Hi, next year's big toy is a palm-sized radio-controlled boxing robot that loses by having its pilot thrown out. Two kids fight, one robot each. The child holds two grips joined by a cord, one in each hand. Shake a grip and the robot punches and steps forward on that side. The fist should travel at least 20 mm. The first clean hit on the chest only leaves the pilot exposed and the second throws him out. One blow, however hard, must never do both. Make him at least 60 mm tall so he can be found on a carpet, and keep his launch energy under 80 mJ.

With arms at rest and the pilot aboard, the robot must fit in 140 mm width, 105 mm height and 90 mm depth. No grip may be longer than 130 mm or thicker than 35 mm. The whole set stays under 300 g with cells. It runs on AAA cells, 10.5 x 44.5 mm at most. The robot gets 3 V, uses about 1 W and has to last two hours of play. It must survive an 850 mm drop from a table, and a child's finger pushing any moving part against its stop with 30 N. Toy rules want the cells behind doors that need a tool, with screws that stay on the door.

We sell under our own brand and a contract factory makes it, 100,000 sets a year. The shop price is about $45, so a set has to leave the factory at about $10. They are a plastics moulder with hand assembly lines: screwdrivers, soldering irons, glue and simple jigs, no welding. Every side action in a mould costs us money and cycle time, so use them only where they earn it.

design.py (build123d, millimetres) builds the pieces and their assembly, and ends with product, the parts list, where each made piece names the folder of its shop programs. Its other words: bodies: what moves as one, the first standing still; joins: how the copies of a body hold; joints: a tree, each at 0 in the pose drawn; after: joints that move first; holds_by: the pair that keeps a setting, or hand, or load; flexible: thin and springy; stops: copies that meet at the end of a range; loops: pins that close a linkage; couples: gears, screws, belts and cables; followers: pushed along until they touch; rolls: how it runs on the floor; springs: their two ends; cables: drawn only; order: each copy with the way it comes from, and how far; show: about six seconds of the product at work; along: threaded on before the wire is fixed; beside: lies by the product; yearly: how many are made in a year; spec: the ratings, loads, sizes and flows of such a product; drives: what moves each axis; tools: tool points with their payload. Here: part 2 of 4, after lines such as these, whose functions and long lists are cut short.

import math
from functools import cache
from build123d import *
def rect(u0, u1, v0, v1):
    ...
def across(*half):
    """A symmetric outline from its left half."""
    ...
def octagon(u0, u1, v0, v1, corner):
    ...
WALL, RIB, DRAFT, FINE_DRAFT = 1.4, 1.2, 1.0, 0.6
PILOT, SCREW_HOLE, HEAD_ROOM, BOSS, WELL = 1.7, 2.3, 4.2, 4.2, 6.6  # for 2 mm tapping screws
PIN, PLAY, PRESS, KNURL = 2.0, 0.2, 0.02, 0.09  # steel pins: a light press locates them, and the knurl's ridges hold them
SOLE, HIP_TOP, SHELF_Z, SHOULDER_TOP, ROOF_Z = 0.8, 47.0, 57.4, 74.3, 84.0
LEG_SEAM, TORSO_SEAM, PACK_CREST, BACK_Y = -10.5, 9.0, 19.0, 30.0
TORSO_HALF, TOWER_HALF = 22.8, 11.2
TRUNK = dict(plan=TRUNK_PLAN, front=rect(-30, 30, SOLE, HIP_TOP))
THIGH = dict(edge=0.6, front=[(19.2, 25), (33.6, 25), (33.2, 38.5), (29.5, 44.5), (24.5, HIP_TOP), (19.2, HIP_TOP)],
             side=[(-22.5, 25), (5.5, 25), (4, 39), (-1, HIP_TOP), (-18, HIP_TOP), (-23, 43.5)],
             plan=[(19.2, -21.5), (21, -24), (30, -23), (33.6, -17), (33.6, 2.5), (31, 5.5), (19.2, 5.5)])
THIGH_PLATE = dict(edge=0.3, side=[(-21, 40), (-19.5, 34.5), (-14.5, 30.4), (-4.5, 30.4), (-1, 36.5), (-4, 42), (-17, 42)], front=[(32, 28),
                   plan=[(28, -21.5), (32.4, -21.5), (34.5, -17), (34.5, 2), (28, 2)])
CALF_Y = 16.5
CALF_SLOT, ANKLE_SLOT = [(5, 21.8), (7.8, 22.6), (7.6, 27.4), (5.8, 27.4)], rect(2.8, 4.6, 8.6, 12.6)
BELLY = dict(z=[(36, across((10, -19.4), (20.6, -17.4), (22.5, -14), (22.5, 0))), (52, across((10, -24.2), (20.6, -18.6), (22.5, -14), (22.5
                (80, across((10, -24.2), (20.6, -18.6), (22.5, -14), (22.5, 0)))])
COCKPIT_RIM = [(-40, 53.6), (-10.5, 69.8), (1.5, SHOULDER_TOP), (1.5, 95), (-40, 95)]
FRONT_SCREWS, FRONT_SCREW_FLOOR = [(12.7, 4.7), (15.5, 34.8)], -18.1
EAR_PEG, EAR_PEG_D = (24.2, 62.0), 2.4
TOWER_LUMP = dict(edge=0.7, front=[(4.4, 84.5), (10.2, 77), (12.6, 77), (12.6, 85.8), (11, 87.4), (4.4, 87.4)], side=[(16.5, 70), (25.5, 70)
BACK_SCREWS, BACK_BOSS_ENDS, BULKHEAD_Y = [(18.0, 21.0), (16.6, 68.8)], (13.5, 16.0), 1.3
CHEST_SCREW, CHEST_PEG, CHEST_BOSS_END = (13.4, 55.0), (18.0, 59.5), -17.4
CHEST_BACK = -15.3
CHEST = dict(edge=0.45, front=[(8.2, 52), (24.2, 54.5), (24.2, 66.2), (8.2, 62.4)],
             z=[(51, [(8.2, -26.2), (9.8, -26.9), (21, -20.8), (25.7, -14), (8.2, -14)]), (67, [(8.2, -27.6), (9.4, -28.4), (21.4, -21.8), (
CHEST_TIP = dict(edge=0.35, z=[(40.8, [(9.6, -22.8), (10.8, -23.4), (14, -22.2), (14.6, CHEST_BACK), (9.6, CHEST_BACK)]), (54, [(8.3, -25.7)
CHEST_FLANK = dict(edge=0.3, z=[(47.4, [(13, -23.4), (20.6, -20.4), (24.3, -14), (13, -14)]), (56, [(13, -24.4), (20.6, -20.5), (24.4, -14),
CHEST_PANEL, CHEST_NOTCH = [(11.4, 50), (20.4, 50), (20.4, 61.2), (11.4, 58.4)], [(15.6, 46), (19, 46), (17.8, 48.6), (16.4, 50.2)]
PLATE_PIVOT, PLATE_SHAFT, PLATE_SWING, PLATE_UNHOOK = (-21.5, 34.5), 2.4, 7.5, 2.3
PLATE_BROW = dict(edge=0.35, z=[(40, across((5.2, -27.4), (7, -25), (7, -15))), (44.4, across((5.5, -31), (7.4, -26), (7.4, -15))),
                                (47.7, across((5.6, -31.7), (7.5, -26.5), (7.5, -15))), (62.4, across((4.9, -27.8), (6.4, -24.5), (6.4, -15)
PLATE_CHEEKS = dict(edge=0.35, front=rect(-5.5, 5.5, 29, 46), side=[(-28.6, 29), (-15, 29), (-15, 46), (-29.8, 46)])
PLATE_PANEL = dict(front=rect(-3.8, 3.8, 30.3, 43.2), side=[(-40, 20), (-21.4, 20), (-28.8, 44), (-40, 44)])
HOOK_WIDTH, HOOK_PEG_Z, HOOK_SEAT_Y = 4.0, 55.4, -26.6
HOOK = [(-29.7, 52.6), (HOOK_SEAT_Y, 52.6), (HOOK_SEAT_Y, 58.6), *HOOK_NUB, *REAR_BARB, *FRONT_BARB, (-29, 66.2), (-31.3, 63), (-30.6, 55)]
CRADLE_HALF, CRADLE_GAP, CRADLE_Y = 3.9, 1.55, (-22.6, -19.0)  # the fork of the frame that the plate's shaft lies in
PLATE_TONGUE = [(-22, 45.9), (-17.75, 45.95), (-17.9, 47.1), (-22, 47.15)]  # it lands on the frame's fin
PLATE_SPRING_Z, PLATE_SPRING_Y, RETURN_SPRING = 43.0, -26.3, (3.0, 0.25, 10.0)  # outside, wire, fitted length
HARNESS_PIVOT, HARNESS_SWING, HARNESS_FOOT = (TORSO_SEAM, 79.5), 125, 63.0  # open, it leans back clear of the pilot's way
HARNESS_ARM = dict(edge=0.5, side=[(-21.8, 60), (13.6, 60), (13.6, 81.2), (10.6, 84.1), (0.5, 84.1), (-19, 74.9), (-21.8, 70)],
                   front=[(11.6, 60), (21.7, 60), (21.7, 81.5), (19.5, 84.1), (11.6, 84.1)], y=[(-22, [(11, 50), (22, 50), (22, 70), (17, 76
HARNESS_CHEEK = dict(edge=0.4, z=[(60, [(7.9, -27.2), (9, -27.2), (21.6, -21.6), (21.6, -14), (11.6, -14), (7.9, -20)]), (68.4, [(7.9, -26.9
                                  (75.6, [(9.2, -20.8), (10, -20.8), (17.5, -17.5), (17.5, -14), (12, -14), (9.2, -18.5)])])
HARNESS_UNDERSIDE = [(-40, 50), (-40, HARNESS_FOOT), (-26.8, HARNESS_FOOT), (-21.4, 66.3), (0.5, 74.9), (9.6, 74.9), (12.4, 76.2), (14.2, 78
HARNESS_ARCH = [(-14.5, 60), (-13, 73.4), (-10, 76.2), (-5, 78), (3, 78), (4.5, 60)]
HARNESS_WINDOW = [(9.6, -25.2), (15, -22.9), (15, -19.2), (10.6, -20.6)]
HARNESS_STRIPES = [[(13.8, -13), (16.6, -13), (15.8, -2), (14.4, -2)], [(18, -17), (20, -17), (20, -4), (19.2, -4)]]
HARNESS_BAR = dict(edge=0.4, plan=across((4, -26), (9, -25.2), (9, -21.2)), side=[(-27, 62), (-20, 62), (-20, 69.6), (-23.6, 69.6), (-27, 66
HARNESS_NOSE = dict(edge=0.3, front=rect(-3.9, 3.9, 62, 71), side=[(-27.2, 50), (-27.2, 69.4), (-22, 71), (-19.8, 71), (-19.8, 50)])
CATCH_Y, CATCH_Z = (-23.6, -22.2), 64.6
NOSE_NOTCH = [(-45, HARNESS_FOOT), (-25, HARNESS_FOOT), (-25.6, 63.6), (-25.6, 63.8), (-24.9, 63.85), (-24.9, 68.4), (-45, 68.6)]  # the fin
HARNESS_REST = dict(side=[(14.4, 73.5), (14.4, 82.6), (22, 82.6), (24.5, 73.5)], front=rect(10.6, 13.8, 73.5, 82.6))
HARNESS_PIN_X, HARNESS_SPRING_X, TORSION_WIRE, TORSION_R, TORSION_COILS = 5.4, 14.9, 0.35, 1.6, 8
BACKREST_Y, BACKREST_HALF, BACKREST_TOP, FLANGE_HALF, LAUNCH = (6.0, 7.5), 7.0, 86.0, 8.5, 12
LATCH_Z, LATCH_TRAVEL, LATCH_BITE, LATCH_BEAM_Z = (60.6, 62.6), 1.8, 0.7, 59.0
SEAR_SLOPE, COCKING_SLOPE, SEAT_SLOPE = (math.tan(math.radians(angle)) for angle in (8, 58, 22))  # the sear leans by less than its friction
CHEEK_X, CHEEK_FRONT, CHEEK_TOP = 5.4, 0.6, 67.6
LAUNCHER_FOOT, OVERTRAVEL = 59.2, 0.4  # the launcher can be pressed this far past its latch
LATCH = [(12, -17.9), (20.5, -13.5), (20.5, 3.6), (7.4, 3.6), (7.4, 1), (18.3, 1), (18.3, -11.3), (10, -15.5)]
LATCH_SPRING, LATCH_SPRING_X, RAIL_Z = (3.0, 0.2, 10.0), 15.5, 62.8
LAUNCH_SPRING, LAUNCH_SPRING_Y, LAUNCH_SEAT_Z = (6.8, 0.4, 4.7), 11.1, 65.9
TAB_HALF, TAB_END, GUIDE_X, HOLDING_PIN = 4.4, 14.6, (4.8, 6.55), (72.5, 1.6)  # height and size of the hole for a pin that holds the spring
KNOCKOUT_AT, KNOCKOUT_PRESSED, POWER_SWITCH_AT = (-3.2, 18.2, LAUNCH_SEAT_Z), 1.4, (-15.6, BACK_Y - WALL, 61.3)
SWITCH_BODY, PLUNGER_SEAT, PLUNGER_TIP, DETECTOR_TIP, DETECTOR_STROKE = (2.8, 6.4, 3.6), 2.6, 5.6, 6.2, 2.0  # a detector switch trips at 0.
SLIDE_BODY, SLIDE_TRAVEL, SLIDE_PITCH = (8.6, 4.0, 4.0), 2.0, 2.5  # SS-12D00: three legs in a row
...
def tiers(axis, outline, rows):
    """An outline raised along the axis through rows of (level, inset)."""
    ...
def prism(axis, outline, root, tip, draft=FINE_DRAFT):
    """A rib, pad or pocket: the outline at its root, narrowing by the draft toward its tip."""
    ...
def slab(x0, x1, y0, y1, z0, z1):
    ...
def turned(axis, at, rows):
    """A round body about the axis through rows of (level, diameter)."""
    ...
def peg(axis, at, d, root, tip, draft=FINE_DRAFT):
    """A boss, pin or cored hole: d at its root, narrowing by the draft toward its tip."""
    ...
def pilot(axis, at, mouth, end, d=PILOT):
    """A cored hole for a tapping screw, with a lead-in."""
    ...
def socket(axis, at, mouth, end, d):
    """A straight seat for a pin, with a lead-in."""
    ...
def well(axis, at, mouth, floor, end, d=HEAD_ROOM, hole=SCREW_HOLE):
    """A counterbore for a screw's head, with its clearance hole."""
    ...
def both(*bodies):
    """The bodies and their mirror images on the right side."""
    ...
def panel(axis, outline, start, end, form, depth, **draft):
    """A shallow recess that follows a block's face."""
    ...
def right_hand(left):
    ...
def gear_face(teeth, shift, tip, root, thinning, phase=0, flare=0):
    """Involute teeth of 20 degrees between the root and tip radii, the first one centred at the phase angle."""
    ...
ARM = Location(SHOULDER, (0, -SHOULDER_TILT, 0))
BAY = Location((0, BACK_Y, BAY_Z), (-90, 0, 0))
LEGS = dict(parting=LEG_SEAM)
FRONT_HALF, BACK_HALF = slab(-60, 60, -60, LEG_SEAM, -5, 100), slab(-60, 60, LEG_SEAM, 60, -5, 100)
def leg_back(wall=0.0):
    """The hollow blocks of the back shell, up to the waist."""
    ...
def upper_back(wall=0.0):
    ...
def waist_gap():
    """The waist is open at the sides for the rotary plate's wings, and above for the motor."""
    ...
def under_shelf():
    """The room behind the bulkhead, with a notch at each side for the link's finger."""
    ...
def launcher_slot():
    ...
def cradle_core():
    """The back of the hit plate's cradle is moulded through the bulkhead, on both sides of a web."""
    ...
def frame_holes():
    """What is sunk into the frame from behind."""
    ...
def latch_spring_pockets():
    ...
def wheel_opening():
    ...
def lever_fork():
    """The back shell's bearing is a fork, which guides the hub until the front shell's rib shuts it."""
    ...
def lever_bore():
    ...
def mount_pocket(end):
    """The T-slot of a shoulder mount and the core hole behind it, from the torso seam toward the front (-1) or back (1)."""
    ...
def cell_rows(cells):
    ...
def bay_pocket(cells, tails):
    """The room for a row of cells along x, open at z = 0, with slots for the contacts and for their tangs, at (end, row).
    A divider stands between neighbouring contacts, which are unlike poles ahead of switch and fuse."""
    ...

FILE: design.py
def make_frame():
    """The cockpit, with the pilot's well, the launcher's rails and the bulkhead that both shells are screwed to."""
    with BuildPart() as part:
        add(block(dict(front=rect(-TORSO_HALF, TORSO_HALF, HIP_TOP + 0.45, SHOULDER_TOP), side=rect(-14, 12, 0, 99)), parting=TORSO_SEAM))
        add(prism("x", COCKPIT_RIM, -40, 40, 0), mode=CUT)
        add(both(ARM * block(EAR, parting=TORSO_SEAM - SHOULDER[1]) - prism("x", COCKPIT_RIM, 0, 22.1, 0)))
        add([FRONT_HALF, slab(-40, 40, TORSO_SEAM, 40, 0, 99), *under_shelf()], mode=CUT)
        add([prism("y", rect(-21.1, 21.1, 40, 99), -12, 0), prism("y", rect(-21.1, 21.1, SHELF_Z + RIB, 99), -12, TORSO_SEAM - RIB)], mode=CUT)
        # Bulkhead, well and the fin between the pilot's legs
        add(prism("y", across((20.3, 2.6), (20.3, 24), (17.7, 26.5), (17.7, 46.2), (21.1, 46.2), (21.1, 48)), 0, BULKHEAD_Y, 0))
        add(prism("y", across((14.4, 21.6), (14.4, 46.2), (21.1, 46.2), (21.1, 47.7), (13, 47.7), (13, 23)), 0, -13))
        add([prism("y", rect(-0.85, 0.85, 22.5, 45.6), 0, PLATE_SPRING_Y + RETURN_SPRING[2]),
             prism("y", rect(-0.6, 0.6, PLATE_SPRING_Z - 0.9, PLATE_SPRING_Z + 0.9), -16, -18.3), prism("y", rect(-1.3, 1.3, 44.9, 47.6), 0, PLATE_SPRING_Y + RETURN_SPRING[2])])
        y, z = PLATE_PIVOT
        add(cradle_core(), mode=CUT)
        add(cradle_core() & prism("y", rect(-1.1, 1.1, 20, 50), CRADLE_Y[1], BULKHEAD_Y))
        add(prism("y", rect(-CRADLE_HALF, CRADLE_HALF, z - CRADLE_GAP - RIB, z + CRADLE_GAP + RIB), *CRADLE_Y[::-1]) - prism("y", rect(-5, 5, z - CRADLE_GAP, z + CRADLE_GAP), CRADLE_Y[0], y + PLATE_SHAFT / 2 + 0.1))
        # Launcher rails and shoulder ledges
        add(both(prism("y", [(7.2, RAIL_Z), (TOWER_HALF, RAIL_Z), (TOWER_HALF, 82), (9.8, 83.8), (7.2, 83.8)], TORSO_SEAM, 3.6, DRAFT), prism("y", rect(11, 21.4, SHOULDER_TOP - RIB, SHOULDER_TOP - 0.02), 8, 3)))
        add(launcher_slot(), mode=CUT)
        # Latch guides and spring pockets
        add(both(*(prism("y", rect(18.3, 21.6, z, z + 1.5), 8, LEG_SEAM + 1) for z in (LATCH_Z[0] - 1.6, LATCH_Z[1] + 0.1)), prism("y", rect(11, 13, RAIL_Z, RAIL_Z + RIB), 8, 0.8),
                 prism("y", rect(19, 21.5, 60, 63), 8, LATCH[2][1] + LATCH_TRAVEL), peg("y", (LATCH_SPRING_X, sum(LATCH_Z) / 2), 5.4, 8, 14.8)))
        add(latch_spring_pockets(), mode=CUT)
        add(prism("y", rect(-20.2, -17.7, 62, 63.7), 8.5, POWER_SWITCH_AT[1] - SLIDE_BODY[2] - 0.1))  # it backs the power switch above its legs
        # Gear deck slot and bosses
        add([prism("y", rect(-18.7, 16.3, DECK_Z[0] - 1.3, DECK_Z[1] + 1.3), 1, 3) & slab(-17.7, 17.7, 0, 5, 0, 50)])
        add(slab(-18, 15.15, BULKHEAD_Y, 4, DECK_Z[0] - 0.1, DECK_Z[1] + 0.1), mode=CUT)
        add(both(*(peg("y", at, BOSS + 0.1, 0.5, FRONT_SCREW_FLOOR + RIB) for at in FRONT_SCREWS), *(peg("y", at, BOSS, root, end) for at, root, end in zip(BACK_SCREWS, (1, 8.5), BACK_BOSS_ENDS)),
                 peg("y", (BOARD_SCREW_X, BOARD_Z), BOSS, 1, BOARD_Y), peg("y", EAR_PEG, EAR_PEG_D - 0.1, LEG_SEAM + 0.5, -13.2)))
        add([*both(*(pilot("y", at, FRONT_SCREW_FLOOR + RIB, -7) for at in FRONT_SCREWS)), *frame_holes()], mode=CUT)
    return part.part


def back_wells():
    """What is sunk into the back shell from behind."""
    tab = prism("y", inset(DOOR_TAB, -PLAY), BACK_Y + 0.5, BACK_Y - DOOR, 0)
    wells = both(*(well("y", at, mouth, end + WALL, end - 0.5) for at, mouth, end in zip(BACK_SCREWS, (19, 31), BACK_BOSS_ENDS)), pilot("y", HEEL_SCREW, CALF_Y, 9),
                 prism("y", inset(rect(*HEEL_GROOVE), -0.15), BACK_Y, CALF_Y))
    return [BAY * bay_pocket(2, [(1, 0), *((-1, y) for y in cell_rows(2))]), tab, *(BAY * body for body in door_seat((0, BAY_Z - DOOR_SCREW_Z))), *wells]


def calf_slots():
    """The slot in the left calf, and the shallow one in its ankle."""
    return [prism("x", CALF_SLOT, 50, 30.5, 0), prism("x", ANKLE_SLOT, 50, 36.6, 0)]


def door_windows():
    return [slab(x - 3.2, x + 3.2, BACK_Y - 2 * DOOR - 0.1, BACK_Y - DOOR + 0.05, -30, 3.4) for x in TONGUE_X]


def harness_way():
    """The room that the open harness takes: its top lies on the slanted face."""
    foot = polar(HARNESS_ARM["front"][-1][1] - HARNESS_PIVOT[1], 90 - HARNESS_SWING, HARNESS_PIVOT)
    low, high = polar(1, 180 - HARNESS_SWING, foot), polar(16, 180 - HARNESS_SWING, foot)
    return both(prism("x", [low, high, (low[0], high[1])], 11.5, 16, 0))


def plate_stops():
    """The idle wing of the rotary plate lands on one of these pads."""
    near, far = (polar(r, ROTOR_STOP, polar(WING_Y[1] - 0.14, ROTOR_STOP + 90, MOTOR_AT)) for r in (23.2, 25))
    return both(block(dict(plan=[near, far, (far[0], 29), (near[0], 29)], front=rect(0, 30, 50, 56)), parting=29))


def make_body_back():
    """Calves, waist, cell bay and backpack in one shell."""
    x, y, z = POWER_SWITCH_AT
    with BuildPart() as part:
        add([leg_back(), upper_back(), *both(block(THIGH_PLATE, **LEGS), block(TOWER_LUMP, parting=PACK_CREST), block(HARNESS_REST, parting=PACK_CREST), ARM * block(EAR, parting=PACK_CREST - SHOULDER[1]))])
        add([leg_back(WALL) - prism("y", rect(-40, 40, -9, DECK_Z[0]), BACK_Y, BACK_Y - BAY_DEPTH - RIB), upper_back(WALL)], mode=CUT)
        add([FRONT_HALF, slab(-40, 40, -20, TORSO_SEAM, 50, 99), *waist_gap(), *harness_way(), *both(wheel_opening())], mode=CUT)
        add(plate_stops())
        # Launcher guides, spring seat and switch seats
        front, (switch_x, switch_y, _), pivot_z = BACKREST_Y[1] + PLAY, KNOCKOUT_AT, HARNESS_PIVOT[1]
        pin_notch = prism("y", rect(-8, 8, pivot_z - 1.15, pivot_z + 1.15), front, HARNESS_PIVOT[0] + (PIN + PLAY) / 2)
        wire_gap, shaft_slot = prism("y", rect(-8, -4, 66.9, 68.9), front, 27.5), prism("y", rect(-1.3, 1.3, 60, 67), front, MOTOR_AT[1] + 1.4)
        ribs = [*(guide - [pin_notch, wire_gap] for guide in both(prism("y", rect(*GUIDE_X, LAUNCH_SEAT_Z - 1.4, 85), 29, front))), prism("y", rect(-6, 6, LAUNCH_SEAT_Z - 1.5, LAUNCH_SEAT_Z + 0.1), 29, front) - shaft_slot,
                prism("y", rect(1.6, 3, 65, 85), 29, TAB_END + PLAY), prism("y", rect(switch_x - 0.6, switch_x + 0.6, 65, 66.9), 29, switch_y + SWITCH_BODY[1] / 2),
                prism("y", rect(x - 6, x + 5.5, SHELF_Z + 0.5, z + 3.2), 29, y - SLIDE_BODY[2]), *both(peg("y", BACK_SCREWS[1], WELL + 0.4, BACK_Y, BACK_BOSS_ENDS[1]), prism("y", rect(14.2, 19, 70.5, 74), 29, BACK_BOSS_ENDS[1]))]
        add([rib & (upper_back(WALL / 2)) for rib in ribs])
        add([prism("y", rect(-5.6, 5.6, ROOF_Z, ROOF_Z + RIB), 10, BACKREST_Y[1] + PLAY, 0)])
        # Lever bearings, spring posts, deck guides and bosses
        post = prism("y", rect(26.3, 27.7, KICK_SPRING_Z - 2.7, KICK_SPRING_Z + 2.7), CALF_Y, LEG_SEAM + 2 + KICK_SPRING[2])
        ribs = both(lever_fork(), post, prism("y", rect(26.4, 27.6, KICK_SPRING_Z - 1.7, KICK_SPRING_Z + 1.7), 5, 2.5), peg("y", HEEL_SCREW, BOSS + 0.3, CALF_Y, 9), peg("y", BACK_SCREWS[0], WELL, 17.5, BACK_BOSS_ENDS[0]))
        ribs += [prism("y", rect(a, a + 1.5, 25, DECK_Z[1] + 0.4), 29.5, 17.5) for a in (-19, 15.1)]
        ribs += [prism("y", inset(DOOR_TAB, -WALL), 29.5, 27.45), turned("y", (0, DOOR_SCREW_Z), [(28, 6), (26.6, 5.9), (26.6, BOSS + 0.1), (BACK_Y - 9, BOSS)])]
        add([rib & leg_back(WALL / 2) for rib in ribs])
        add(both(*(prism("y", rect(a, a + 1.4, REAR_WHEEL_AT[2] - 1, REAR_WHEEL_AT[2] + 1), CALF_Y - 0.5, REAR_WHEEL_AT[1] - 1.15) for a in (28.1, 33.3))))
        add([*back_wells(), *door_windows(), *both(*calf_slots(), lever_bore(), *mount_pocket(1)), turned("x", HARNESS_PIVOT, [(-12, PIN + PLAY), (-9, PIN + PLAY)]), turned("x", HARNESS_PIVOT, [(9, PIN + PLAY), (12, PIN + PLAY)])], mode=CUT)
        add([slab(x - SLIDE_POCKET / 2, x + SLIDE_POCKET / 2, 20, y, z - SLIDE_BODY[1] / 2, z + SLIDE_BODY[1] / 2), slab(x - 2.1, x + 2.1, 25, 32, z - 1.1, z + 1.1),
             peg("y", (0, HOLDING_PIN[0]), HOLDING_PIN[1], BACK_Y, 24, 0)], mode=CUT)
    return part.part


def chest_pilot():
    return pilot("y", CHEST_SCREW, CHEST_BOSS_END, -22.8)


def chest_seat():
    return [block(BELLY, -0.05, **LEGS), block(TRUNK, -0.1, **LEGS), block(THIGH, -0.1, **LEGS)]


@cache
def make_left_chest():
    with BuildPart() as part:
        add(block(CHEST, parting=CHEST_BACK))
        add(panel("y", CHEST_PANEL, -30, -17, CHEST, 0.9, parting=CHEST_BACK), mode=CUT)
        add([block(CHEST_TIP, parting=CHEST_BACK), block(CHEST_FLANK, parting=CHEST_BACK) - prism("y", CHEST_NOTCH, -26, -13)])
        add([*chest_seat(), slab(0, 30, CHEST_BACK, 0, 0, 99)], mode=CUT)
        add([peg("y", CHEST_SCREW, BOSS, -24, CHEST_BOSS_END) & block(BELLY, -0.3, **LEGS), peg("y", CHEST_PEG, 1.9, -21.2, -18) & block(BELLY, -0.3, **LEGS)])
        add(chest_pilot(), mode=CUT)
    return part.part


def make_right_chest():
    return right_hand(make_left_chest())


def plate_room(wall):
    rim = dict(parting=PLATE_PIVOT[0])
    return block(PLATE_BROW, wall, **rim) + block(PLATE_CHEEKS, wall, **rim) - [block(PLATE_PANEL, -wall), slab(-2.15 - wall, 2.15 + wall, -40, HOOK_SEAT_Y + wall, 52.4 - wall, 70)]


def hook_seat():
    return [prism("y", rect(-2.2, 2.2, 52.4, 70), -33, HOOK_SEAT_Y), prism("y", rect(-2.2, 2.2, 58.35, 70), -33, PLATE_PIVOT[0]), socket("y", (0, HOOK_PEG_Z), HOOK_SEAT_Y, -22.5, 2)]


def make_hit_plate():
    """The weak spot: it rocks back on its shaft."""
    y, z = PLATE_PIVOT
    with BuildPart() as part:
        add([block(form, parting=y) for form in (PLATE_BROW, PLATE_CHEEKS)])
        add([plate_room(RIB), slab(-20, 20, y, 0, 0, 99)], mode=CUT)
        # Shaft, stop flanges, spring seat and the hook's boss
        add([turned("x", PLATE_PIVOT, [(-8.2, PLATE_SHAFT), (8.2, PLATE_SHAFT)]), prism("y", rect(-4.6, 4.6, z - 1.35, z + 1.35), -25.5, y), *both(slab(6.1, 9, -22.75, y, 55.8, 59.6)),
             turned("y", (0, PLATE_SPRING_Z), [(-29.8, 3.7), (PLATE_SPRING_Y, 3.6), (PLATE_SPRING_Y, 2), (PLATE_SPRING_Y + 2, 1.8)]), peg("y", (0, HOOK_PEG_Z), BOSS, -25.8, -22.5)])
        # Cross web and tongue: the end of the swing
        add([prism("y", rect(-7, 7, 45.8, 47.25), -31, y) & plate_room(RIB / 2), prism("x", PLATE_TONGUE, -1.6, 1.6, 0)])
        add([block(PLATE_PANEL, parting=-60), *hook_seat()], mode=CUT)
    return part.part


def make_hook():
    """The blue fin of the hit plate. Its two barbs are an escapement: the harness opens only when the plate has come back from a blow."""
    with BuildPart() as part:
        add(tiers("x", HOOK, [(-HOOK_WIDTH / 2, 0.04), (0, 0), (HOOK_WIDTH / 2, 0.04)]))
        add(turned("y", (0, HOOK_PEG_Z), [(HOOK_SEAT_Y - 0.5, 1.9), (-23, 1.9), (-22.6, 1.5)]))
    return part.part


def harness_blocks(wall=0.0):
    return Part() + both(*(block(form, wall, "z", HARNESS_FOOT) for form in (HARNESS_ARM, HARNESS_CHEEK)))


def harness_windows():
    """What is sunk from above: the two windows, the slot over the catch bar and the channel between the nose's ridges."""
    mouth = [(x, y - 4 * (y < -22)) for x, y in inset(HARNESS_WINDOW, 0.2)]
    return [*both(prism("z", HARNESS_WINDOW, 80, HARNESS_FOOT), prism("z", mouth, 80, 68.6)), prism("z", rect(-2.55, 2.55, CATCH_Y[0] - 0.1, CATCH_Y[1] + 0.9), 72, CATCH_Z),
            prism("z", rect(-2.5, 2.5, CATCH_Y[1], -19), 72, 69.4)]


def nose_notch():
    return prism("x", NOSE_NOTCH, -3, 3, 0) & prism("y", rect(-2.7, 2.7, 50, 80), -45, -24)


def harness_hollows():
    """What is sunk from below: the hook's pocket behind the catch bar, and the hollows of the front bar."""
    return [prism("z", rect(-2.55, 2.55, CATCH_Y[1], -15), HARNESS_FOOT, 68), *both(prism("z", rect(4.6, 6.6, -24.3, -22.5), HARNESS_FOOT, 67.2))]


def harness_pin_holes():
    return both(turned("x", HARNESS_PIVOT, [(11, PIN - PRESS), (21, PIN - PRESS), (21.4, PIN + 0.6), (60, PIN + 0.6)]))


def make_harness():
    """The roll bar that shuts over the pilot's shoulders."""
    y, z = HARNESS_PIVOT
    with BuildPart() as part:
        add([harness_blocks(), block(HARNESS_BAR, 0, "z", HARNESS_FOOT), block(HARNESS_NOSE, 0, "z", HARNESS_FOOT)])
        kept = both(prism("z", inset(HARNESS_WINDOW, -RIB), 80, 60), *(prism("z", rect(a, b, y - 2.4, y + 5), 85, 70) for a, b in ((11, 13.9), (19.2, 23))))
        add([harness_blocks(1.3) - kept, slab(-9, 9, -30, 0, 50, HARNESS_FOOT), *both(prism("x", HARNESS_UNDERSIDE, 7.85, 30, 0), prism("x", HARNESS_ARCH, 10, 13.6, 0))], mode=CUT)
        add([*harness_windows(), *harness_hollows(), nose_notch(), *both(*(panel("z", stripe, 86, 72, HARNESS_ARM, 0.3, pull="z", parting=HARNESS_FOOT) for stripe in HARNESS_STRIPES))], mode=CUT)
        # A saddle that keeps the spring's coil in line with the pin, and a slot for its leg
        coil_r = TORSION_R + TORSION_WIRE / 2 + 0.1
        add(prism("z", rect(15.7, 17, y - coil_r - RIB, y + coil_r + RIB), 83.4, z - 0.6) & harness_blocks(0.65) - prism("z", rect(15, 18, y - coil_r - 0.04, y + coil_r + 0.04), z - 1, z + coil_r))
        add(prism("z", rect(17.7, 19.1, y, y + 6), z - 5, 82.6), mode=CUT)
        add(harness_pin_holes(), mode=CUT)
    return part.part


def cheek_slopes():
    """The room over the sloping cheeks, which goes on through the backrest."""
    low = CHEEK_TOP - SEAT_SLOPE * (BACKREST_Y[0] - CHEEK_FRONT)
    return both(prism("x", [(CHEEK_FRONT, CHEEK_TOP), (BACKREST_Y[0], low), (8, low - 0.1), (8, CHEEK_TOP + 0.3), (CHEEK_FRONT, CHEEK_TOP + 0.2)], CHEEK_X, BACKREST_HALF, 0))


def sear_z(y):
    """The face on which the launcher's pads bear under the latch's teeth."""
    return LATCH_Z[0] + SEAR_SLOPE * (LATCH[4][1] + 1 - y)


def make_launcher():
    """The backrest: its cheeks carry the pilot's pack, and its tab lies on the launch spring and on the knockout switch."""
    front, back = BACKREST_Y
    foot, tab, pad = LAUNCHER_FOOT, LAUNCH_SEAT_Z + LAUNCH_SPRING[2], LATCH[4][1] + LATCH_BITE
    with BuildPart() as part:
        with BuildSketch(Plane.XZ.offset(-back)):
            Polygon(*across((BACKREST_HALF, foot), (BACKREST_HALF, 63), (FLANGE_HALF, 63), (FLANGE_HALF, 81), (BACKREST_HALF, 81), (BACKREST_HALF, BACKREST_TOP)), align=None)
            fillet(vertices().group_by(Axis.Y)[-1], 1.8)
        extrude(amount=back - front)
        add(prism("x", [(front, 80), (3.8, 71), (3.8, 70.2), (front, 70.2)], -0.6, 0.6, 0))
        # Cheeks, sear pads and tab
        sear = [(-0.2, foot + 0.06), (pad - 0.4, foot + 0.06), (pad, foot + 0.06 + 0.4 * COCKING_SLOPE), (pad, sear_z(pad)), (CHEEK_FRONT, sear_z(CHEEK_FRONT)), (-0.2, sear_z(CHEEK_FRONT))]
        add(both(prism("y", rect(CHEEK_X, BACKREST_HALF, foot, CHEEK_TOP + 0.1), front, CHEEK_FRONT), prism("x", sear, 6, 10, 0), slab(6, BACKREST_HALF, CHEEK_FRONT, front, foot + 0.06, sear_z(CHEEK_FRONT))))
        add(cheek_slopes(), mode=CUT)
        blade = prism("y", rect(-TAB_HALF, TAB_HALF, tab - 0.01, ROOF_Z - LAUNCH - 0.01), back, KNOCKOUT_AT[1] + 1.2)
        add(blade - slab(KNOCKOUT_AT[0] + 2.2, 6, TAB_END, 30, 60, 80))
        add(both(prism("y", rect(LAUNCH_SPRING[0] / 2 + 0.1, TAB_HALF, tab - 0.8, tab + 0.6), back, TAB_END - 1.5)))  # kerbs that centre the spring
    return part.part


def make_latch():
    """A yoke round the pilot: the hit plate's hook pushes its front, and its two teeth slide off the launcher's pads.."""
    low, high = LATCH_Z
    with BuildPart() as part:
        with BuildSketch(Plane.XY.offset(low)):
            Polygon(*LATCH, (-LATCH[-1][0], LATCH[-1][1]), *((-x, y) for x, y in LATCH[-2::-1]), align=None)
        extrude(amount=high - low)
        add(prism("z", across(*LATCH[:2], (LATCH[1][0], LATCH[-2][1]), *LATCH[-2:]), low, LATCH_BEAM_Z, 0))  # the front is a deep beam
        add(both(slab(8.1, 9.5, -22.7, -17, low, low + 1.2), slab(LATCH_SPRING_X - 0.7, LATCH_SPRING_X + 0.7, 3, 5.6, low + 0.3, high - 0.3)))
        tooth, lip = LATCH[4][1] - 0.1, low + 0.4
        ramp, sear = [(tooth, lip), (tooth + (high + 0.1 - lip) / COCKING_SLOPE, high + 0.1), (tooth, high + 0.1)], [(tooth, sear_z(tooth)), (tooth + 1.1, low), (tooth, low)]
        add(both(*(prism("x", outline, 7, 10.4, 0) for outline in (ramp, sear))), mode=CUT)
    return part.part


def heel_pocket():
    x, y, z = REAR_WHEEL_AT
    return [prism("y", rect(x - 1.9, x + 1.9, -2, z + 4.4), CALF_Y, y + 4.4), prism("y", rect(27, 35, z - 1.15, z + 1.15), CALF_Y, y + 1.1)]


@cache
def make_left_heel():
    """The rear support: a hood over the rear wheel, and a skid beside it."""
    with BuildPart() as part:
        add([block(HEEL, parting=CALF_Y) - slab(0, 50, 0, CALF_Y, 0, 20), block(SKID, parting=CALF_Y), prism("y", rect(*HEEL_TONGUE), CALF_Y, 27)])
        add([*heel_pocket(), well("y", HEEL_SCREW, 31, CALF_Y + WALL, CALF_Y - 1), prism("y", rect(HEEL_SCREW[0] - 1.9, HEEL_SCREW[0] + 1.9, HEEL_SCREW[1], 20), 31, CALF_Y + WALL)], mode=CUT)
    return part.part


def make_right_heel():
    return right_hand(make_left_heel())


# ---------------------------------------------------------------- drive

FIRST_CENTRES, LAST_CENTRES = MODULE * (PINION_TEETH + WHEEL_TEETH) / 2, MODULE * (SECTOR_TEETH - PINION_TEETH) / 2 + 0.05  # the load takes up the plate's play
SPREAD = math.degrees(math.acos(LAST_CENTRES / 2 / FIRST_CENTRES))
GEAR_AT = [polar(FIRST_CENTRES, SECTOR_ANGLE - SPREAD, MOTOR_AT), polar(LAST_CENTRES, SECTOR_ANGLE, MOTOR_AT)]
HOLDER_Z = MOTOR_Z - RIB


def pinion_phase(wheel_phase, toward):
    """The angle of a pinion whose tooth lies in a gap of the wheel that stands in that direction."""
    return toward - (180 - (toward + 180 - wheel_phase) * WHEEL_TEETH) / PINION_TEETH


LAST_PHASE = SECTOR_ANGLE + 180 / PINION_TEETH  # a gap faces the sector's middle tooth
GEAR_PHASE = [pinion_phase(LAST_PHASE, SECTOR_ANGLE + SPREAD), LAST_PHASE]
MOTOR_PHASE = pinion_phase(GEAR_PHASE[0], SECTOR_ANGLE - SPREAD)


def pinion_face():
    return gear_face(PINION_TEETH, SHIFT, 2.6, 1.55, 0.06)

def make_pinion():
    """The shaft's knurl lies in the collar, clear of the thin rim under the teeth."""
    collar, length = PINION_COLLAR[0], PINION_LENGTH + PINION_COLLAR[1]
    with BuildPart() as part:
        extrude(pinion_face(), PINION_LENGTH, dir=(0, 0, 1))
        add(peg("z", (0, 0), collar, PINION_LENGTH, length))
        add(socket("z", (0, 0), length, 0, 2 - PRESS), mode=CUT)  # for the 130 motor's knurled 2 mm shaft
    return part.part


def make_compound_gear():
    with BuildPart() as part:
        extrude(gear_face(WHEEL_TEETH, -SHIFT, 6.3, 5.28, 0.05, flare=1.6), GEAR_WIDTH, dir=(0, 0, 1))
        extrude(pinion_face(), GEAR_HEIGHT, dir=(0, 0, 1))
        add(socket("z", (0, 0), 0, GEAR_HEIGHT, GEAR_PIN + GEAR_PLAY), mode=CUT)
    return part.part


def gear_pin_seats():
    return [socket("z", at, GEAR_Z + k * GEAR_STEP - 0.1, GEAR_PIN_Z, GEAR_PIN - PRESS) for k, at in enumerate(GEAR_AT)]


def make_gear_deck():
    """It carries the gears' pins and the posts of the motor holder."""
    with BuildPart() as part:
        with BuildSketch(Plane.XY.offset(DECK_Z[0])):
            Polygon(*DECK_PLAN, align=None)
            with Locations((WIRE_SLOT[0], WIRE_SLOT[1] - 2.5)):  # open to the rear, so that the soldered wires are laid in
                RectangleRounded(3.6, 20, 1.2, align=(Align.CENTER, Align.MIN), mode=CUT)
        extrude(amount=DECK_Z[1] - DECK_Z[0])
        add([peg("z", at, BOSS, DECK_Z[0] + 0.5, HOLDER_Z) for at in HOLDER_SCREWS] + [peg("z", at, 2.6, DECK_Z[0] + 0.5, HOLDER_Z) for at in ((-4, 5), (6.5, 24.3))])
        add([peg("z", at, 3.8, DECK_Z[0] + 0.5, GEAR_PIN_Z - RIB) for at in GEAR_AT] + [peg("z", GEAR_AT[0], 3.8, DECK_Z[0] + 0.4, GEAR_Z - 0.1)])
        add(peg("z", GEAR_AT[1], 4.4, DECK_Z[0] + 0.4, GEAR_Z + GEAR_STEP - 0.1) - peg("z", GEAR_AT[0], 13, 31, DECK_Z[0]))
        add([*gear_pin_seats(), *(pilot("z", at, HOLDER_Z, DECK_Z[1]) for at in HOLDER_SCREWS)], mode=CUT)
    return part.part


def make_motor_holder():
    """The gear cover: both gear pins dowel it to the deck. Its sleeve grips the motor on six crush ribs, and is the journal of the rotary plate."""
    x, y = MOTOR_AT
    with BuildPart() as part:
        with BuildSketch(Plane.XY.offset(HOLDER_Z)):
            with Locations(MOTOR_AT):
                Circle(12.6)
            with Locations(polar(11.3, SECTOR_ANGLE, MOTOR_AT)):
                Circle(2.2)
            for u, v in HOLDER_SCREWS:
                with Locations((u + 3, v)):
                    SlotCenterToCenter(6, 5.4)
            Polygon(*rect(CENTRE_SWITCH_X, -10, y - 3.6, y + 3.6), align=None)
        extrude(amount=RIB)
        add([peg("z", MOTOR_AT, SLEEVE_D, MOTOR_Z, 54), peg("z", GEAR_AT[0], 4, HOLDER_Z, GEAR_Z + GEAR_HEIGHT + PLAY)])
        ribs = [prism("z", rect(u - 0.7, u + 0.7, y + way * (MOTOR_FLATS / 2 - CRUSH), y + way * 12), MOTOR_Z, 54) for u in (-3, 3) for way in (-1, 1)]
        ribs += both(prism("z", rect(MOTOR_D / 2 - CRUSH, 12, y - 0.7, y + 0.7), MOTOR_Z, 54))
        add(turned("z", MOTOR_AT, [(MOTOR_Z, MOTOR_D + 0.2), (54, MOTOR_D + 0.52)]) - ribs, mode=CUT)
        seats = [socket("z", at, mouth, MOTOR_Z, GEAR_PIN + PIN_SEAT_PLAY) for at, mouth in zip(GEAR_AT, (GEAR_Z + GEAR_HEIGHT + PLAY, HOLDER_Z))]
        add([socket("z", MOTOR_AT, MOTOR_Z, HOLDER_Z, MOTOR_BOSS + PIN_SEAT_PLAY), *seats, *(peg("z", at, SCREW_HOLE, HOLDER_Z, MOTOR_Z, 0) for at in HOLDER_SCREWS)], mode=CUT)
        # The first pin's seat is a slot toward the second pin, which takes up the scatter of their distance
        with BuildSketch(Plane.XY.offset(MOTOR_Z)):
            with Locations(GEAR_AT[0]):
                SlotCenterToCenter(0.3, GEAR_PIN + PIN_SEAT_PLAY, rotation=SECTOR_ANGLE + SPREAD)
        extrude(amount=-4, mode=CUT)
    return part.part


def plate_bore():
    return peg("z", (0, 0), SLEEVE_D + SLEEVE_PLAY, WINGS[0][1], 58)


def make_rotary_plate():
    """A ring round the motor, with an internal sector below, the centre switch's cam, and a wing to each side that pushes the arm's link and the kick lever."""
    foot, teeth_z, pitch = WINGS[0][1], GEAR_Z + GEAR_STEP + GEAR_WIDTH + 0.4, 360 / SECTOR_TEETH
    with BuildPart() as part:
        with BuildSketch(Plane.XY.offset(teeth_z)):
            Circle(16.2)
            Polygon((0, 0), *(polar(30, SECTOR_ANGLE + way * SECTOR_KEPT * pitch / 2) for way in (-1, 1)), align=None, mode=Mode.INTERSECT)
        extrude(amount=foot + WALL - teeth_z)
        extrude(Pos(0, 0, teeth_z) * gear_face(SECTOR_TEETH, SHIFT, 14.85, 13.75, -0.1, SECTOR_ANGLE + pitch / 2), foot - teeth_z, dir=(0, 0, 1), mode=CUT)
        add([peg("z", (0, 0), SLEEVE_D + 2.9, foot, 53), prism("z", [(0, 0), *(polar(*corner) for corner in CENTRE_CAM)], foot, CAM_TOP)])
        add(prism("z", rect(-40, 40, *WING_Y), foot, 58) & prism("y", WINGS, -1, 5, 0))
        add(plate_bore(), mode=CUT)
    return part.part


def lever_profile(skin=0.0):
    """The kick lever seen from the front: it cranks outward below its pivot."""
    (a, b), (c, d), (low, high) = LEVER_TOP_X, LEVER_FOOT_X, LEVER_CRANK_Z
    return [(a - skin, 40), (a - skin, high - 0.8), (c - skin, low - 0.8), (c - skin, -40), (d + skin, -40), (d + skin, low), (b + skin, high + 0.4), (b + skin, 40)]


def kick_lever(pawl_side):
    """The plate pushes its knob forward, and its foot goes back. The axle floats in the slot, toward the pawl, which is outboard (1) or inboard (-1).
    Only the left wheel of each pair has its saw teeth the right way round, and only it has a pawl."""
    (inner, outer), seat, ahead = LEVER_FOOT_X, KICK_SPRING_Z - LEVER_PIVOT[1], 180 - SLOT_RISE
    middle = (inner + outer) / 2
    with BuildPart() as part:
        with BuildSketch(Plane.YZ.offset(10)):
            Polygon(*LEVER, align=None)
            with Locations(polar(AXLE_FLOAT / 2, ahead, AXLE_AT)):
                SlotCenterToCenter(AXLE_FLOAT, PIN + PLAY, rotation=ahead, mode=CUT)
        extrude(amount=25)
        add(prism("y", lever_profile(), -20, 40, 0), mode=Mode.INTERSECT)
        pawl = [polar(up, ahead - 90, polar(along, ahead, AXLE_AT)) for along, up in PAWL]
        add([turned("x", (0, 0), [(17.85, 3), (19, 3), (19, LEVER_HUB), (23, LEVER_HUB), (32.8, LEVER_HUB - 0.2)]),
             prism("x", pawl, middle, middle + pawl_side * 3, 0), slab(inner + 0.8, outer - 0.8, 1.5, 4, seat - 1.6, seat + 1.6)])
    return part.part


def make_left_kick_lever():
    return kick_lever(1)


def make_right_kick_lever():
    return right_hand(kick_lever(-1))


def make_ratchet_wheel():
    teeth, tip, root = RATCHET
    with BuildPart() as part:
        with BuildSketch():
            Polygon(*(polar(r, 360 * k / teeth + lead) for k in range(teeth) for r, lead in ((root, 1), (tip, 1), (tip, 4))), align=None)
        extrude(amount=RATCHET_WIDTH)
        add(turned("z", (0, 0), [(RATCHET_WIDTH, TYRE_SEAT), (3.5, TYRE_SEAT), (3.9, TYRE_SEAT - 0.8)]))
        add(socket("z", (0, 0), 0, 3.9, PIN - PRESS), mode=CUT)
    return part.part


def make_tyre():
    with BuildPart() as part:
        Cylinder(WHEEL_D / 2, TYRE_WIDTH, align=(Align.CENTER, Align.CENTER, Align.MIN))
        fillet(edges().filter_by(GeomType.CIRCLE), 0.5)
        add(peg("z", (0, 0), TYRE_SEAT - TYRE_STRETCH, 0, TYRE_WIDTH, 0), mode=CUT)
    return part.part


def make_rear_wheel():
    with BuildPart() as part:
        add(turned("z", (0, 0), [(-3.2, PIN), (-1.5, PIN), (-1.5, REAR_WHEEL_D - 1), (-1, REAR_WHEEL_D), (1, REAR_WHEEL_D), (1.5, REAR_WHEEL_D - 1), (1.5, PIN), (3.2, PIN)]))
    return part.part


# ---------------------------------------------------------------- arms

ELBOW = polar(UPPER_ARM, -90 - HANG)
LINK_LEVER = Vector(polar(LINK_LENGTH, -90 - HANG, LINK_OFFSET)) - Vector(ELBOW)  # from the elbow to the link's eye
LINK_ON_FOREARM = tuple(LINK_LEVER.rotate(Axis.Z, FOREARM_PITCH))[:2]
ARM_PILOT, LINK_POST, WASHER_ROOM = 1.9, 4.4, 8.4


def four_bar(swing):
    """The link's angle and the elbow's at this swing of the upper arm, and the link's two pivots as the upper arm sees them."""
    bearing = lambda a, b: math.degrees(math.atan2(b[1] - a[1], b[0] - a[0]))
    top = polar(math.hypot(*LINK_OFFSET), bearing((0, 0), LINK_OFFSET) + swing)
    span = math.dist(top, ELBOW)
    hang = bearing(top, ELBOW) + math.degrees(math.acos((LINK_LENGTH ** 2 + span ** 2 - LINK_LEVER.length ** 2) / (2 * LINK_LENGTH * span)))
    eye = polar(LINK_LENGTH, hang, top)
    return swing - 90 - HANG - hang, bearing((0, 0), tuple(LINK_LEVER)) - bearing(ELBOW, eye), top, eye


LINK_SWING, ELBOW_SWING, TOP_AT_FULL_PUNCH, EYE_AT_FULL_PUNCH = four_bar(PUNCH)


def wedge(start, end, grow=0.0, span=(-1, 9)):
    """A drafted sector about the shoulder's axis."""
    return prism("x", inset([(0, 0), *(polar(14, start + (end - start) * k / 3) for k in range(4))], -grow), *span)


def mount_pilot():
    return pilot("x", (0, 0), SHOULDER_SEAT, MOUNT_X[0], ARM_PILOT)


def mount_hollow():
    """It stops short of the link's post, which needs solid nylon behind it."""
    return prism("x", inset(rect(MOUNT_BOSS[0], LINK_OFFSET[0] - LINK_POST / 2, *MOUNT_BOSS[2:]), 1.3), MOUNT_X[0], -1.8) - prism("x", octagon(-2.4, 2.4, -2.4, 6, 1.4), -1.5, MOUNT_X[0] - 0.1)


@cache
def make_left_shoulder_mount():
    """Its flange is trapped between frame and back shell; its posts carry the upper arm and the link."""
    with BuildPart() as part:
        add([slab(*MOUNT_X, *MOUNT_FLANGE), prism("x", rect(*MOUNT_BOSS), MOUNT_X[1], -PLAY)])
        root, step = POST_ROOT
        add([turned("x", (0, 0), [(-1, root + 0.05), (step - 0.8, root - 0.04), (step, POST + 0.02), (SHOULDER_SEAT, POST - 0.04)]), turned("x", LINK_OFFSET, [(-1, LINK_POST + 0.05), (5.5, LINK_POST - 0.08), (6, LINK_POST - 1)])])
        add((peg("x", (0, 0), 2 * STOP_R[1], -1, 4.8) - peg("x", (0, 0), 2 * STOP_R[0] + 0.14, 5, -2)) & wedge(*STOP_LUG))
        add([mount_hollow(), mount_pilot()], mode=CUT)
    return part.part


def make_right_shoulder_mount():
    return right_hand(make_left_shoulder_mount())


def arm_rooms():
    """The hollows of cap and shaft, and the way of the link's boss and bar."""
    (y, z), (u, v) = EYE_AT_FULL_PUNCH, TOP_AT_FULL_PUNCH
    bar = prism("x", [(y - 2.5, z), (u - 2.5, v), (u + 3, v), (y + 3, z), (y - 1.3, z - 7)], -1, LINK_X[1] + 0.3)
    return [block(SHOULDER_CAP, 1.3, "x", 0), block(ARM_SHAFT, 1.3, "x", 0) & prism("x", ARM_HOLLOW, 0, 9), prism("x", rect(7.3, 20, -13, 14), -1, 6.9), bar]


def elbow_recesses():
    """What is sunk into the upper arm's inner face: the shoulder's bore, the elbow screw's recess, a ring round it and a dimple."""
    root, step = POST_ROOT
    bore = turned("x", (0, 0), [(-1, root + PLAY + 0.05), (step - 0.6, root + PLAY - 0.04), (step + PLAY, POST + PLAY + 0.02), (SHOULDER_SEAT - 0.15, POST + PLAY - 0.03)])
    return [bore, peg("x", ELBOW, WASHER_ROOM, -1, ELBOW_SEAT + 0.15), peg("x", ELBOW, 13.6, -1, 0.4) - peg("x", ELBOW, 11, -2, 1, 0), peg("x", (-0.6, -22), 2.4, -1, 0.4)]


def arm_recesses():
    """What is sunk into the upper arm from outside: the shoulder screw's recess, the hollow behind the elbow, its bore, and the relief for the link's eye."""
    hollow = prism("x", inset([(-11.1, ARM_HOLLOW_Z - 0.6), (5.7, ARM_HOLLOW_Z - 0.6), *ARM_OUTLINE[2:]], 1.5), ARM_FACE + 1, WALL) - peg("x", EYE_AT_FULL_PUNCH, LINK_EYE + 3.8, 1, 10)
    return [peg("x", (0, 0), WASHER_ROOM + 0.1, 12, SHOULDER_SEAT - 0.15), peg("x", ELBOW, POST + PLAY + 0.05, 9, ELBOW_SEAT + 0.15), hollow, peg("x", EYE_AT_FULL_PUNCH, LINK_EYE + 0.9, 9, -1)]


@cache
def make_left_upper_arm():
    start, end = STOP_LUG[0], STOP_LUG[1] + PUNCH
    with BuildPart() as part:
        add([block(form, 0, "x", 0) for form in (SHOULDER_CAP, SHOULDER_PAD, ARM_SHAFT, ELBOW_LUG)])
        add(turned("x", (0, 0), [(8.4, 14.4), (9.5, 13)]))
        add([*arm_rooms(), slab(-9, 0, -30, 30, -50, 30), *arm_recesses()[2:]], mode=CUT)
        add([turned("x", (0, 0), [(0, 9.6), (5.3, 9.8), (5.3, 10.8), (8, 11)]), turned("x", ELBOW, [(0.5, 11), (4.2, 10.8), (4.2, 7.6), (ARM_FACE, 7.4)])])
        # Two abutments on the hub, between which the mount's lug runs
        add([peg("x", (0, 0), 2 * STOP_R[1] + 0.1, 7.9, 0.3) & wedge(a, b, 0.1, (9, -1)) for a, b in ((start - 22, start), (end, end + 22))])
        add([*arm_recesses()[:2], *elbow_recesses()], mode=CUT)
        # Panel lines
        lines = [rect(-14, -7.3, -1.4, -0.3), [(7.3, 0.9), (15, 1.6), (15, 0.5), (7.3, -0.2)], [(5.6, -5.2), (12, -8.4), (12, -9.6), (4.8, -6.1)]]
        add([panel("x", line, 11, 6.2, SHOULDER_CAP, 0.5, pull="x", parting=0) for line in lines], mode=CUT)
    return part.part


def make_right_upper_arm():
    return right_hand(make_left_upper_arm())


def make_arm_link():
    """The rear bar of the arm's four-bar linkage."""
    with BuildPart() as part:
        with BuildSketch(Plane.YZ.offset(LINK_X[0])):
            with Locations((0, 0), (0, -LINK_LENGTH)):
                Circle(LINK_EYE / 2)
            with Locations((0, -LINK_LENGTH / 2)):
                Rectangle(4.4, LINK_LENGTH)
        extrude(amount=LINK_X[1] - LINK_X[0])
        add([peg("x", (0, 0), 7, 3, 0), peg("x", (0, 0), 7, 3, 6.7), turned("x", (0, -FINGER_AT), [(2, 3.8), (FINGER_TIP + 0.5, 3.4), (FINGER_TIP, 2.4)])])
        add([socket("x", (0, 0), 0, 7, LINK_POST + PLAY), socket("x", (0, -LINK_LENGTH), LINK_X[1], 1, LINK_POST + PLAY)], mode=CUT)
    return part.part


def forearm_blocks(wall=0.0):
    return block(FOREARM, wall, "x", FOREARM_RIM) + block(GUARD, wall, "x", FOREARM_RIM)


def guard_notch():
    return prism("z", GUARD_NOTCH, -10.2, -16, 0)


@cache
def make_left_forearm():
    with BuildPart() as part:
        add([forearm_blocks(), *(block(form, 0, "x", FOREARM_RIM) for form in (GUARD_LIP, FOREARM_LIP))])
        add([forearm_blocks(1.5), guard_notch(), slab(-9, FOREARM_RIM, -60, 30, -30, 30), panel("x", GUARD_PANEL, 15.2, 14, GUARD, 0.4, pull="x", parting=FOREARM_RIM)], mode=CUT)
        # Posts of the elbow and the link, the fist's boss and its locating rib
        add([turned("x", (0, 0), [(15.6, 5.9), (ARM_FACE + PLAY, 5.7), (ARM_FACE + PLAY, POST + 0.04), (ELBOW_SEAT, POST - 0.08)]), peg("x", FIST_SCREW, BOSS + 0.2, 14.2, FIST_BOSS_END),
             turned("x", LINK_ON_FOREARM, [(16, 6.8), (LINK_X[1] + 0.15, 6.5), (LINK_X[1] + 0.15, LINK_POST + 0.03), (LINK_X[0] - 0.15, LINK_POST - 0.04)]) & (forearm_blocks(0.7) + slab(0, 12, 0, 16.2, -5, 8.3)),
             prism("x", rect(-38, -36.6, -8.7, 6.9), 14.2, 6.8) & (forearm_blocks(0.7))])
        add([prism("x", rect(y, y + 1, -10.6, -7.6), 15.6, FOREARM_RIM) & forearm_blocks(0.7) for y in (-5, 5)])
        add([prism("x", rect(y - 0.65, y + 0.65, -11.2, 8), 15.6, FOREARM_RIM + PLAY) & forearm_blocks(0.7) for y in (0, LINK_ON_FOREARM[0])])  # they brace the posts
        add([pilot("x", (0, 0), ELBOW_SEAT, 14.6, ARM_PILOT), pilot("x", LINK_ON_FOREARM, LINK_X[0] - 0.15, 13, ARM_PILOT), pilot("x", FIST_SCREW, FIST_BOSS_END, 13.4)], mode=CUT)
    return part.part


def make_right_forearm():
    return right_hand(make_left_forearm())


def fist_well():
    return well("x", FIST_SCREW, -2, FIST_BOSS_END - RIB, FIST_BOSS_END)


def fist_room():
    return [prism("x", rect(-44.3, -30.6, -8.8, 7), 10, 0.4), prism("x", rect(-41, -34.6, -8.5, 6.7), 1, -2.6), prism("x", octagon(-34, -19.2, -8.3, 6, 1.4), 10, 2.4)]


@cache
def make_left_fist():
    """Four fingers, the thumb and the inner side of the wrist."""
    pitch = (FIST_Z[1] - FIST_Z[0]) / FINGERS
    with BuildPart() as part:
        for k in range(FINGERS):
            low = FIST_Z[0] + k * pitch
            add([block(dict(edge=1.0, plan=joint, side=rect(-60, 0, low - lap, low + pitch + lap)), 0, "x", FIST_SEAM) for joint, lap in zip(FINGER, (0.25, 0.2, 0.15))])
        add([block(form, 0, "x", FIST_SEAM) for form in (WRIST, THUMB)])
        add([*fist_room(), slab(FOREARM_RIM, 20, -60, 0, -20, 20)], mode=CUT)
        add(peg("x", FIST_SCREW, WELL, 2, FIST_BOSS_END))
        add(fist_well(), mode=CUT)
    return part.part


def make_right_fist():
    return right_hand(make_left_fist())


# ---------------------------------------------------------------- pilot

def helmet(side, wall=0.0):
    """The helmet's dome for the front (-1) or back (1) half. With wall: the room inside."""
    chin, cheek, temple, crown, top = ((r - wall * a, 0, z + wall * b) for (r, z), a, b in zip(HELMET, (0.6, 0.95, 1, 0.75, 0), (1, 0.3, 0, -0.65, -1)))
    outline = Wire([Edge.make_three_point_arc(chin, cheek, temple), Edge.make_three_point_arc(temple, crown, top), *Wire.make_polygon([top, (0, 0, top[2] + 0.1), (0, 0, chin[2] - 0.3), chin], False).edges()])
    return Rot(0, 0, -90 * side) * Solid.revolve(Face(outline), 360, Axis.Z)


def pilot_rooms(side):
    legs = both(block(PILOT_THIGH, 1.5, parting=0), block(PILOT_SHIN, 1.5, parting=0) & prism("y", rect(0, 20, 3.2, 8), 0, side * 9), block(PILOT_BOOT, 1.7, parting=0) & prism("y", rect(0, 20, 1.4, 3.9), 0, side * 9))
    pack = [block(PILOT_PACK[0], 1.5, parting=0) & slab(-9, 9, -9, PACK_GROOVE[1] - WALL, 0, 60)] if side > 0 else []
    return [helmet(side, 2), *(block(form, 1.5, parting=0) for form in (PILOT_CHEST, PILOT_HIPS)), *pack, *legs]


def pilot_sockets():
    return [socket("y", at, 0, 2.8, PIN) for at in PILOT_PEGS]


def pack_seats():
    """The room under the pack's two wings, which slope as the launcher's cheeks do."""
    y, z = PACK_SEAT
    room = prism("x", [(3.9, z), (y, z), (12, z - SEAT_SLOPE * (12 - y)), (12, 40.6), (3.9, 40.6)], 4.8, 40, 0)
    return both(room)


def pilot_half(side):
    """The front (-1) or the back (1) of the figure, hollow, with a boss for each of the two upper pegs."""
    limbs = both(*(block(form, parting=0) for form in (JAW, PILOT_PAD, PILOT_ARM, PILOT_GLOVE, PILOT_THIGH, PILOT_SHIN, PILOT_BOOT)))
    if side < 0:
        trim = [block(form, parting=0) for form in (BROW, CHIN, PILOT_BELT)] + both(*(block(form, parting=0) for form in (PILOT_KNEE, *PILOT_TRIM)))
        trim.append(prism("y", CROWN, -1, -10) & Pos(0, -0.5, 0) * helmet(-1))
    else:
        trim = [block(PILOT_PACK[0], parting=0), block(PILOT_PACK[1], parting=0) - pack_seats()]
    body = Part() + [helmet(side), peg("z", (0, 0), 7, 47, 49.8, 0), *(block(form, parting=0) for form in (PILOT_CHEST, PILOT_HIPS)), *limbs, *trim]
    body -= [slab(-30, 30, 0, -side * 30, -5, 80), prism("y", rect(-30, 30, -5, 0.1), side * 10, 0), *pilot_rooms(side)]
    return body + [peg("y", at, BOSS, side * root, 0) for at, root in zip(PILOT_PEGS, (7.8, 3.7))]


def make_pilot_front():
    with BuildPart() as part:
        add(pilot_half(-1))
        crease = prism("z", across((0, -12), (1.2, -3)), 50, 58, 0) & Pos(0, 0.6, 0) * helmet(-1)
        add(prism("y", VISOR, -12, -1, 0) - [Pos(0, 0.9, 0) * helmet(-1), crease], mode=CUT)
        add(both(panel("y", PILOT_ELBOW, -4, -1, PILOT_ARM, 0.6, parting=0), panel("y", PILOT_KNEE_LINE, -6, -4, PILOT_KNEE, 0.3, parting=0), panel("y", PILOT_KNUCKLES, -4, -2, PILOT_GLOVE, 0.3, parting=0)), mode=CUT)
        add(both(*(turned("y", (x, z), [(floor - 1.2, 1.6), (floor, 0.5)]) for x, z, floor in PILOT_DIMPLES)), mode=CUT)
        add(prism("y", [polar(BADGE_R, 30 + 60 * k, (0, BADGE_Z)) for k in range(6)], -5, -5.8, 20))
        add([turned("y", at, [(-0.5, PIN - 0.1), (2.2, PIN - 0.1), (2.6, PIN - 0.6)]) for at in PILOT_PEGS])
    return part.part


def make_pilot_back():
    with BuildPart() as part:
        add(pilot_half(1))
        add([*pilot_sockets(), prism("y", rect(-PACK_GROOVE[0], PACK_GROOVE[0], 30, 48), 12, PACK_GROOVE[1])], mode=CUT)
    return part.part


# ---------------------------------------------------------------- cells' doors and contacts

def countersink(at):
    return turned("z", at, [(0, 4), (-0.85, SCREW_HOLE), (-DOOR, SCREW_HOLE)])


def door_seat(at):
    """The recess for a keeper washer, and the screw's pilot hole below it."""
    return [peg("z", at, KEEPER[0] + PLAY, -DOOR, KEEPER_FLOOR), pilot("z", at, KEEPER_FLOOR, -8)]


def door_plate(cells):
    return rect(-BAY_HALF + 0.1, BAY_HALF - 0.1, -cells * CELL_PITCH / 2, cells * CELL_PITCH / 2)


def make_battery_door():
    """Three tongues and a screw hold it; its ribs lie between and beside the cells."""
    with BuildPart() as part:
        add([prism("z", door_plate(2), -DOOR, 0, 0), prism("z", [(x, BAY_Z - z) for x, z in DOOR_TAB], -DOOR, 0, 0), *(slab(x - 3, x + 3, 9.7, DOOR_TONGUE, -2 * DOOR, -DOOR) for x in TONGUE_X)])
        add([prism("z", rect(-23, 23, y - half, y + half), -DOOR, -DOOR - height) for y, half, height in ((-10.1, 0.5, 2.2), (0, 0.6, 3))])
        add(countersink((0, BAY_Z - DOOR_SCREW_Z)), mode=CUT)
    return part.part


def door_tabs(grow=0.0, depth=DOOR):
    """With grow: their recesses, which leave room at the ends for a fingernail and the gate's mark."""
    end = GRIP_DOOR_SCREW + 3 + 0.6 * (grow > 0)
    return both(prism("z", inset([(20, -8), (25.4, -8), (end, -2), (end, 2), (25.4, 8), (20, 8)], -grow), -depth, min(grow, PLAY), 0))


def make_grip_door():
    with BuildPart() as part:
        add([prism("z", door_plate(3), -DOOR, 0, 0), *door_tabs()])
        add([prism("z", rect(-23, 23, y - 0.6, y + 0.6), -DOOR, -DOOR - 3) for y in cell_rows(2)])  # ribs between the cells
        add(both(countersink((GRIP_DOOR_SCREW, 0))), mode=CUT)
    return part.part


def contact_plate(rows, tail):
    """The outline of a contact: x runs from the bay's floor toward its door. A barbed tang holds it in the floor."""
    edge = rows[-1] + CONTACT_HALF
    tang = [(-5.2, TANG_HALF), (-5.5, TANG_HALF), (-5.5, TANG_SLOT + BARB), (-6.4, TANG_SLOT), (-6.8, TANG_HALF), (-8.6 if tail else -7.2, TANG_HALF)]
    half = [(CONTACT_REACH, edge - 1.5), (CONTACT_REACH - 1.5, edge), (-5.2, edge), *tang]
    return [*half, *((x, -y) for x, y in half[::-1])]


def contact(rows, tail):
    with BuildPart() as part:
        with BuildSketch():
            Polygon(*contact_plate(rows, tail), align=None)
        extrude(amount=STRIP)
    return part.part


def make_single_contact():
    return contact(cell_rows(1), True)


def make_double_contact():
    return contact(cell_rows(2), False)


# ---------------------------------------------------------------- grips

GRIP_BAY = Location((*GRIP_BAY_AT, 0), (180, 0, 0))
BUTTON = Location((*BUTTON_AT, GRIP_SEAM), (0, 0, BUTTON_ANGLE))
GRIP_TAILS, GRIP_BRIDGES = [(1, cell_rows(3)[0]), (-1, cell_rows(3)[2])], [(end, end * CELL_PITCH / 2) for end in (-1, 1)]


def grip_body(outline, side, wall=0.0):
    """The lower (-1) or upper (1) half of a grip. With wall: the room inside."""
    rows = [(-wall, wall), (10.4 - wall * 0.4, wall + 0.2), (GRIP_SEAM - wall, wall * 0.6 + (3.8 if side > 0 else 2.6))]
    return tiers("z", outline, [(GRIP_SEAM + side * height, by) for height, by in rows])


def grip_wells(screws, side):
    return [well("z", at, GRIP_SEAM + side * 16, GRIP_SEAM + side * GRIP_SCREW_FLOOR, GRIP_SEAM) for at in screws]


def cord_hole(outline):
    return Solid.make_cylinder(CORD_D / 2 + 0.05, 8, Plane((max(outline)[0] - 7, CORD_Y, GRIP_SEAM), x_dir=(0, 1, 0), z_dir=(1, 0, 0)))


def grip_band(outline, side, region, rise):
    """The part of a half shell's raised skin that lies in the region."""
    rows = [(0, -BAND), (10.6, 0.2 - BAND), (GRIP_SEAM + rise, (3.8 if side > 0 else 2.6) - 1.6 * BAND + rise)]
    return tiers("z", outline, [(GRIP_SEAM + side * height, by) for height, by in rows]) & prism("z", region, GRIP_SEAM, GRIP_SEAM + side * 16, DRAFT)
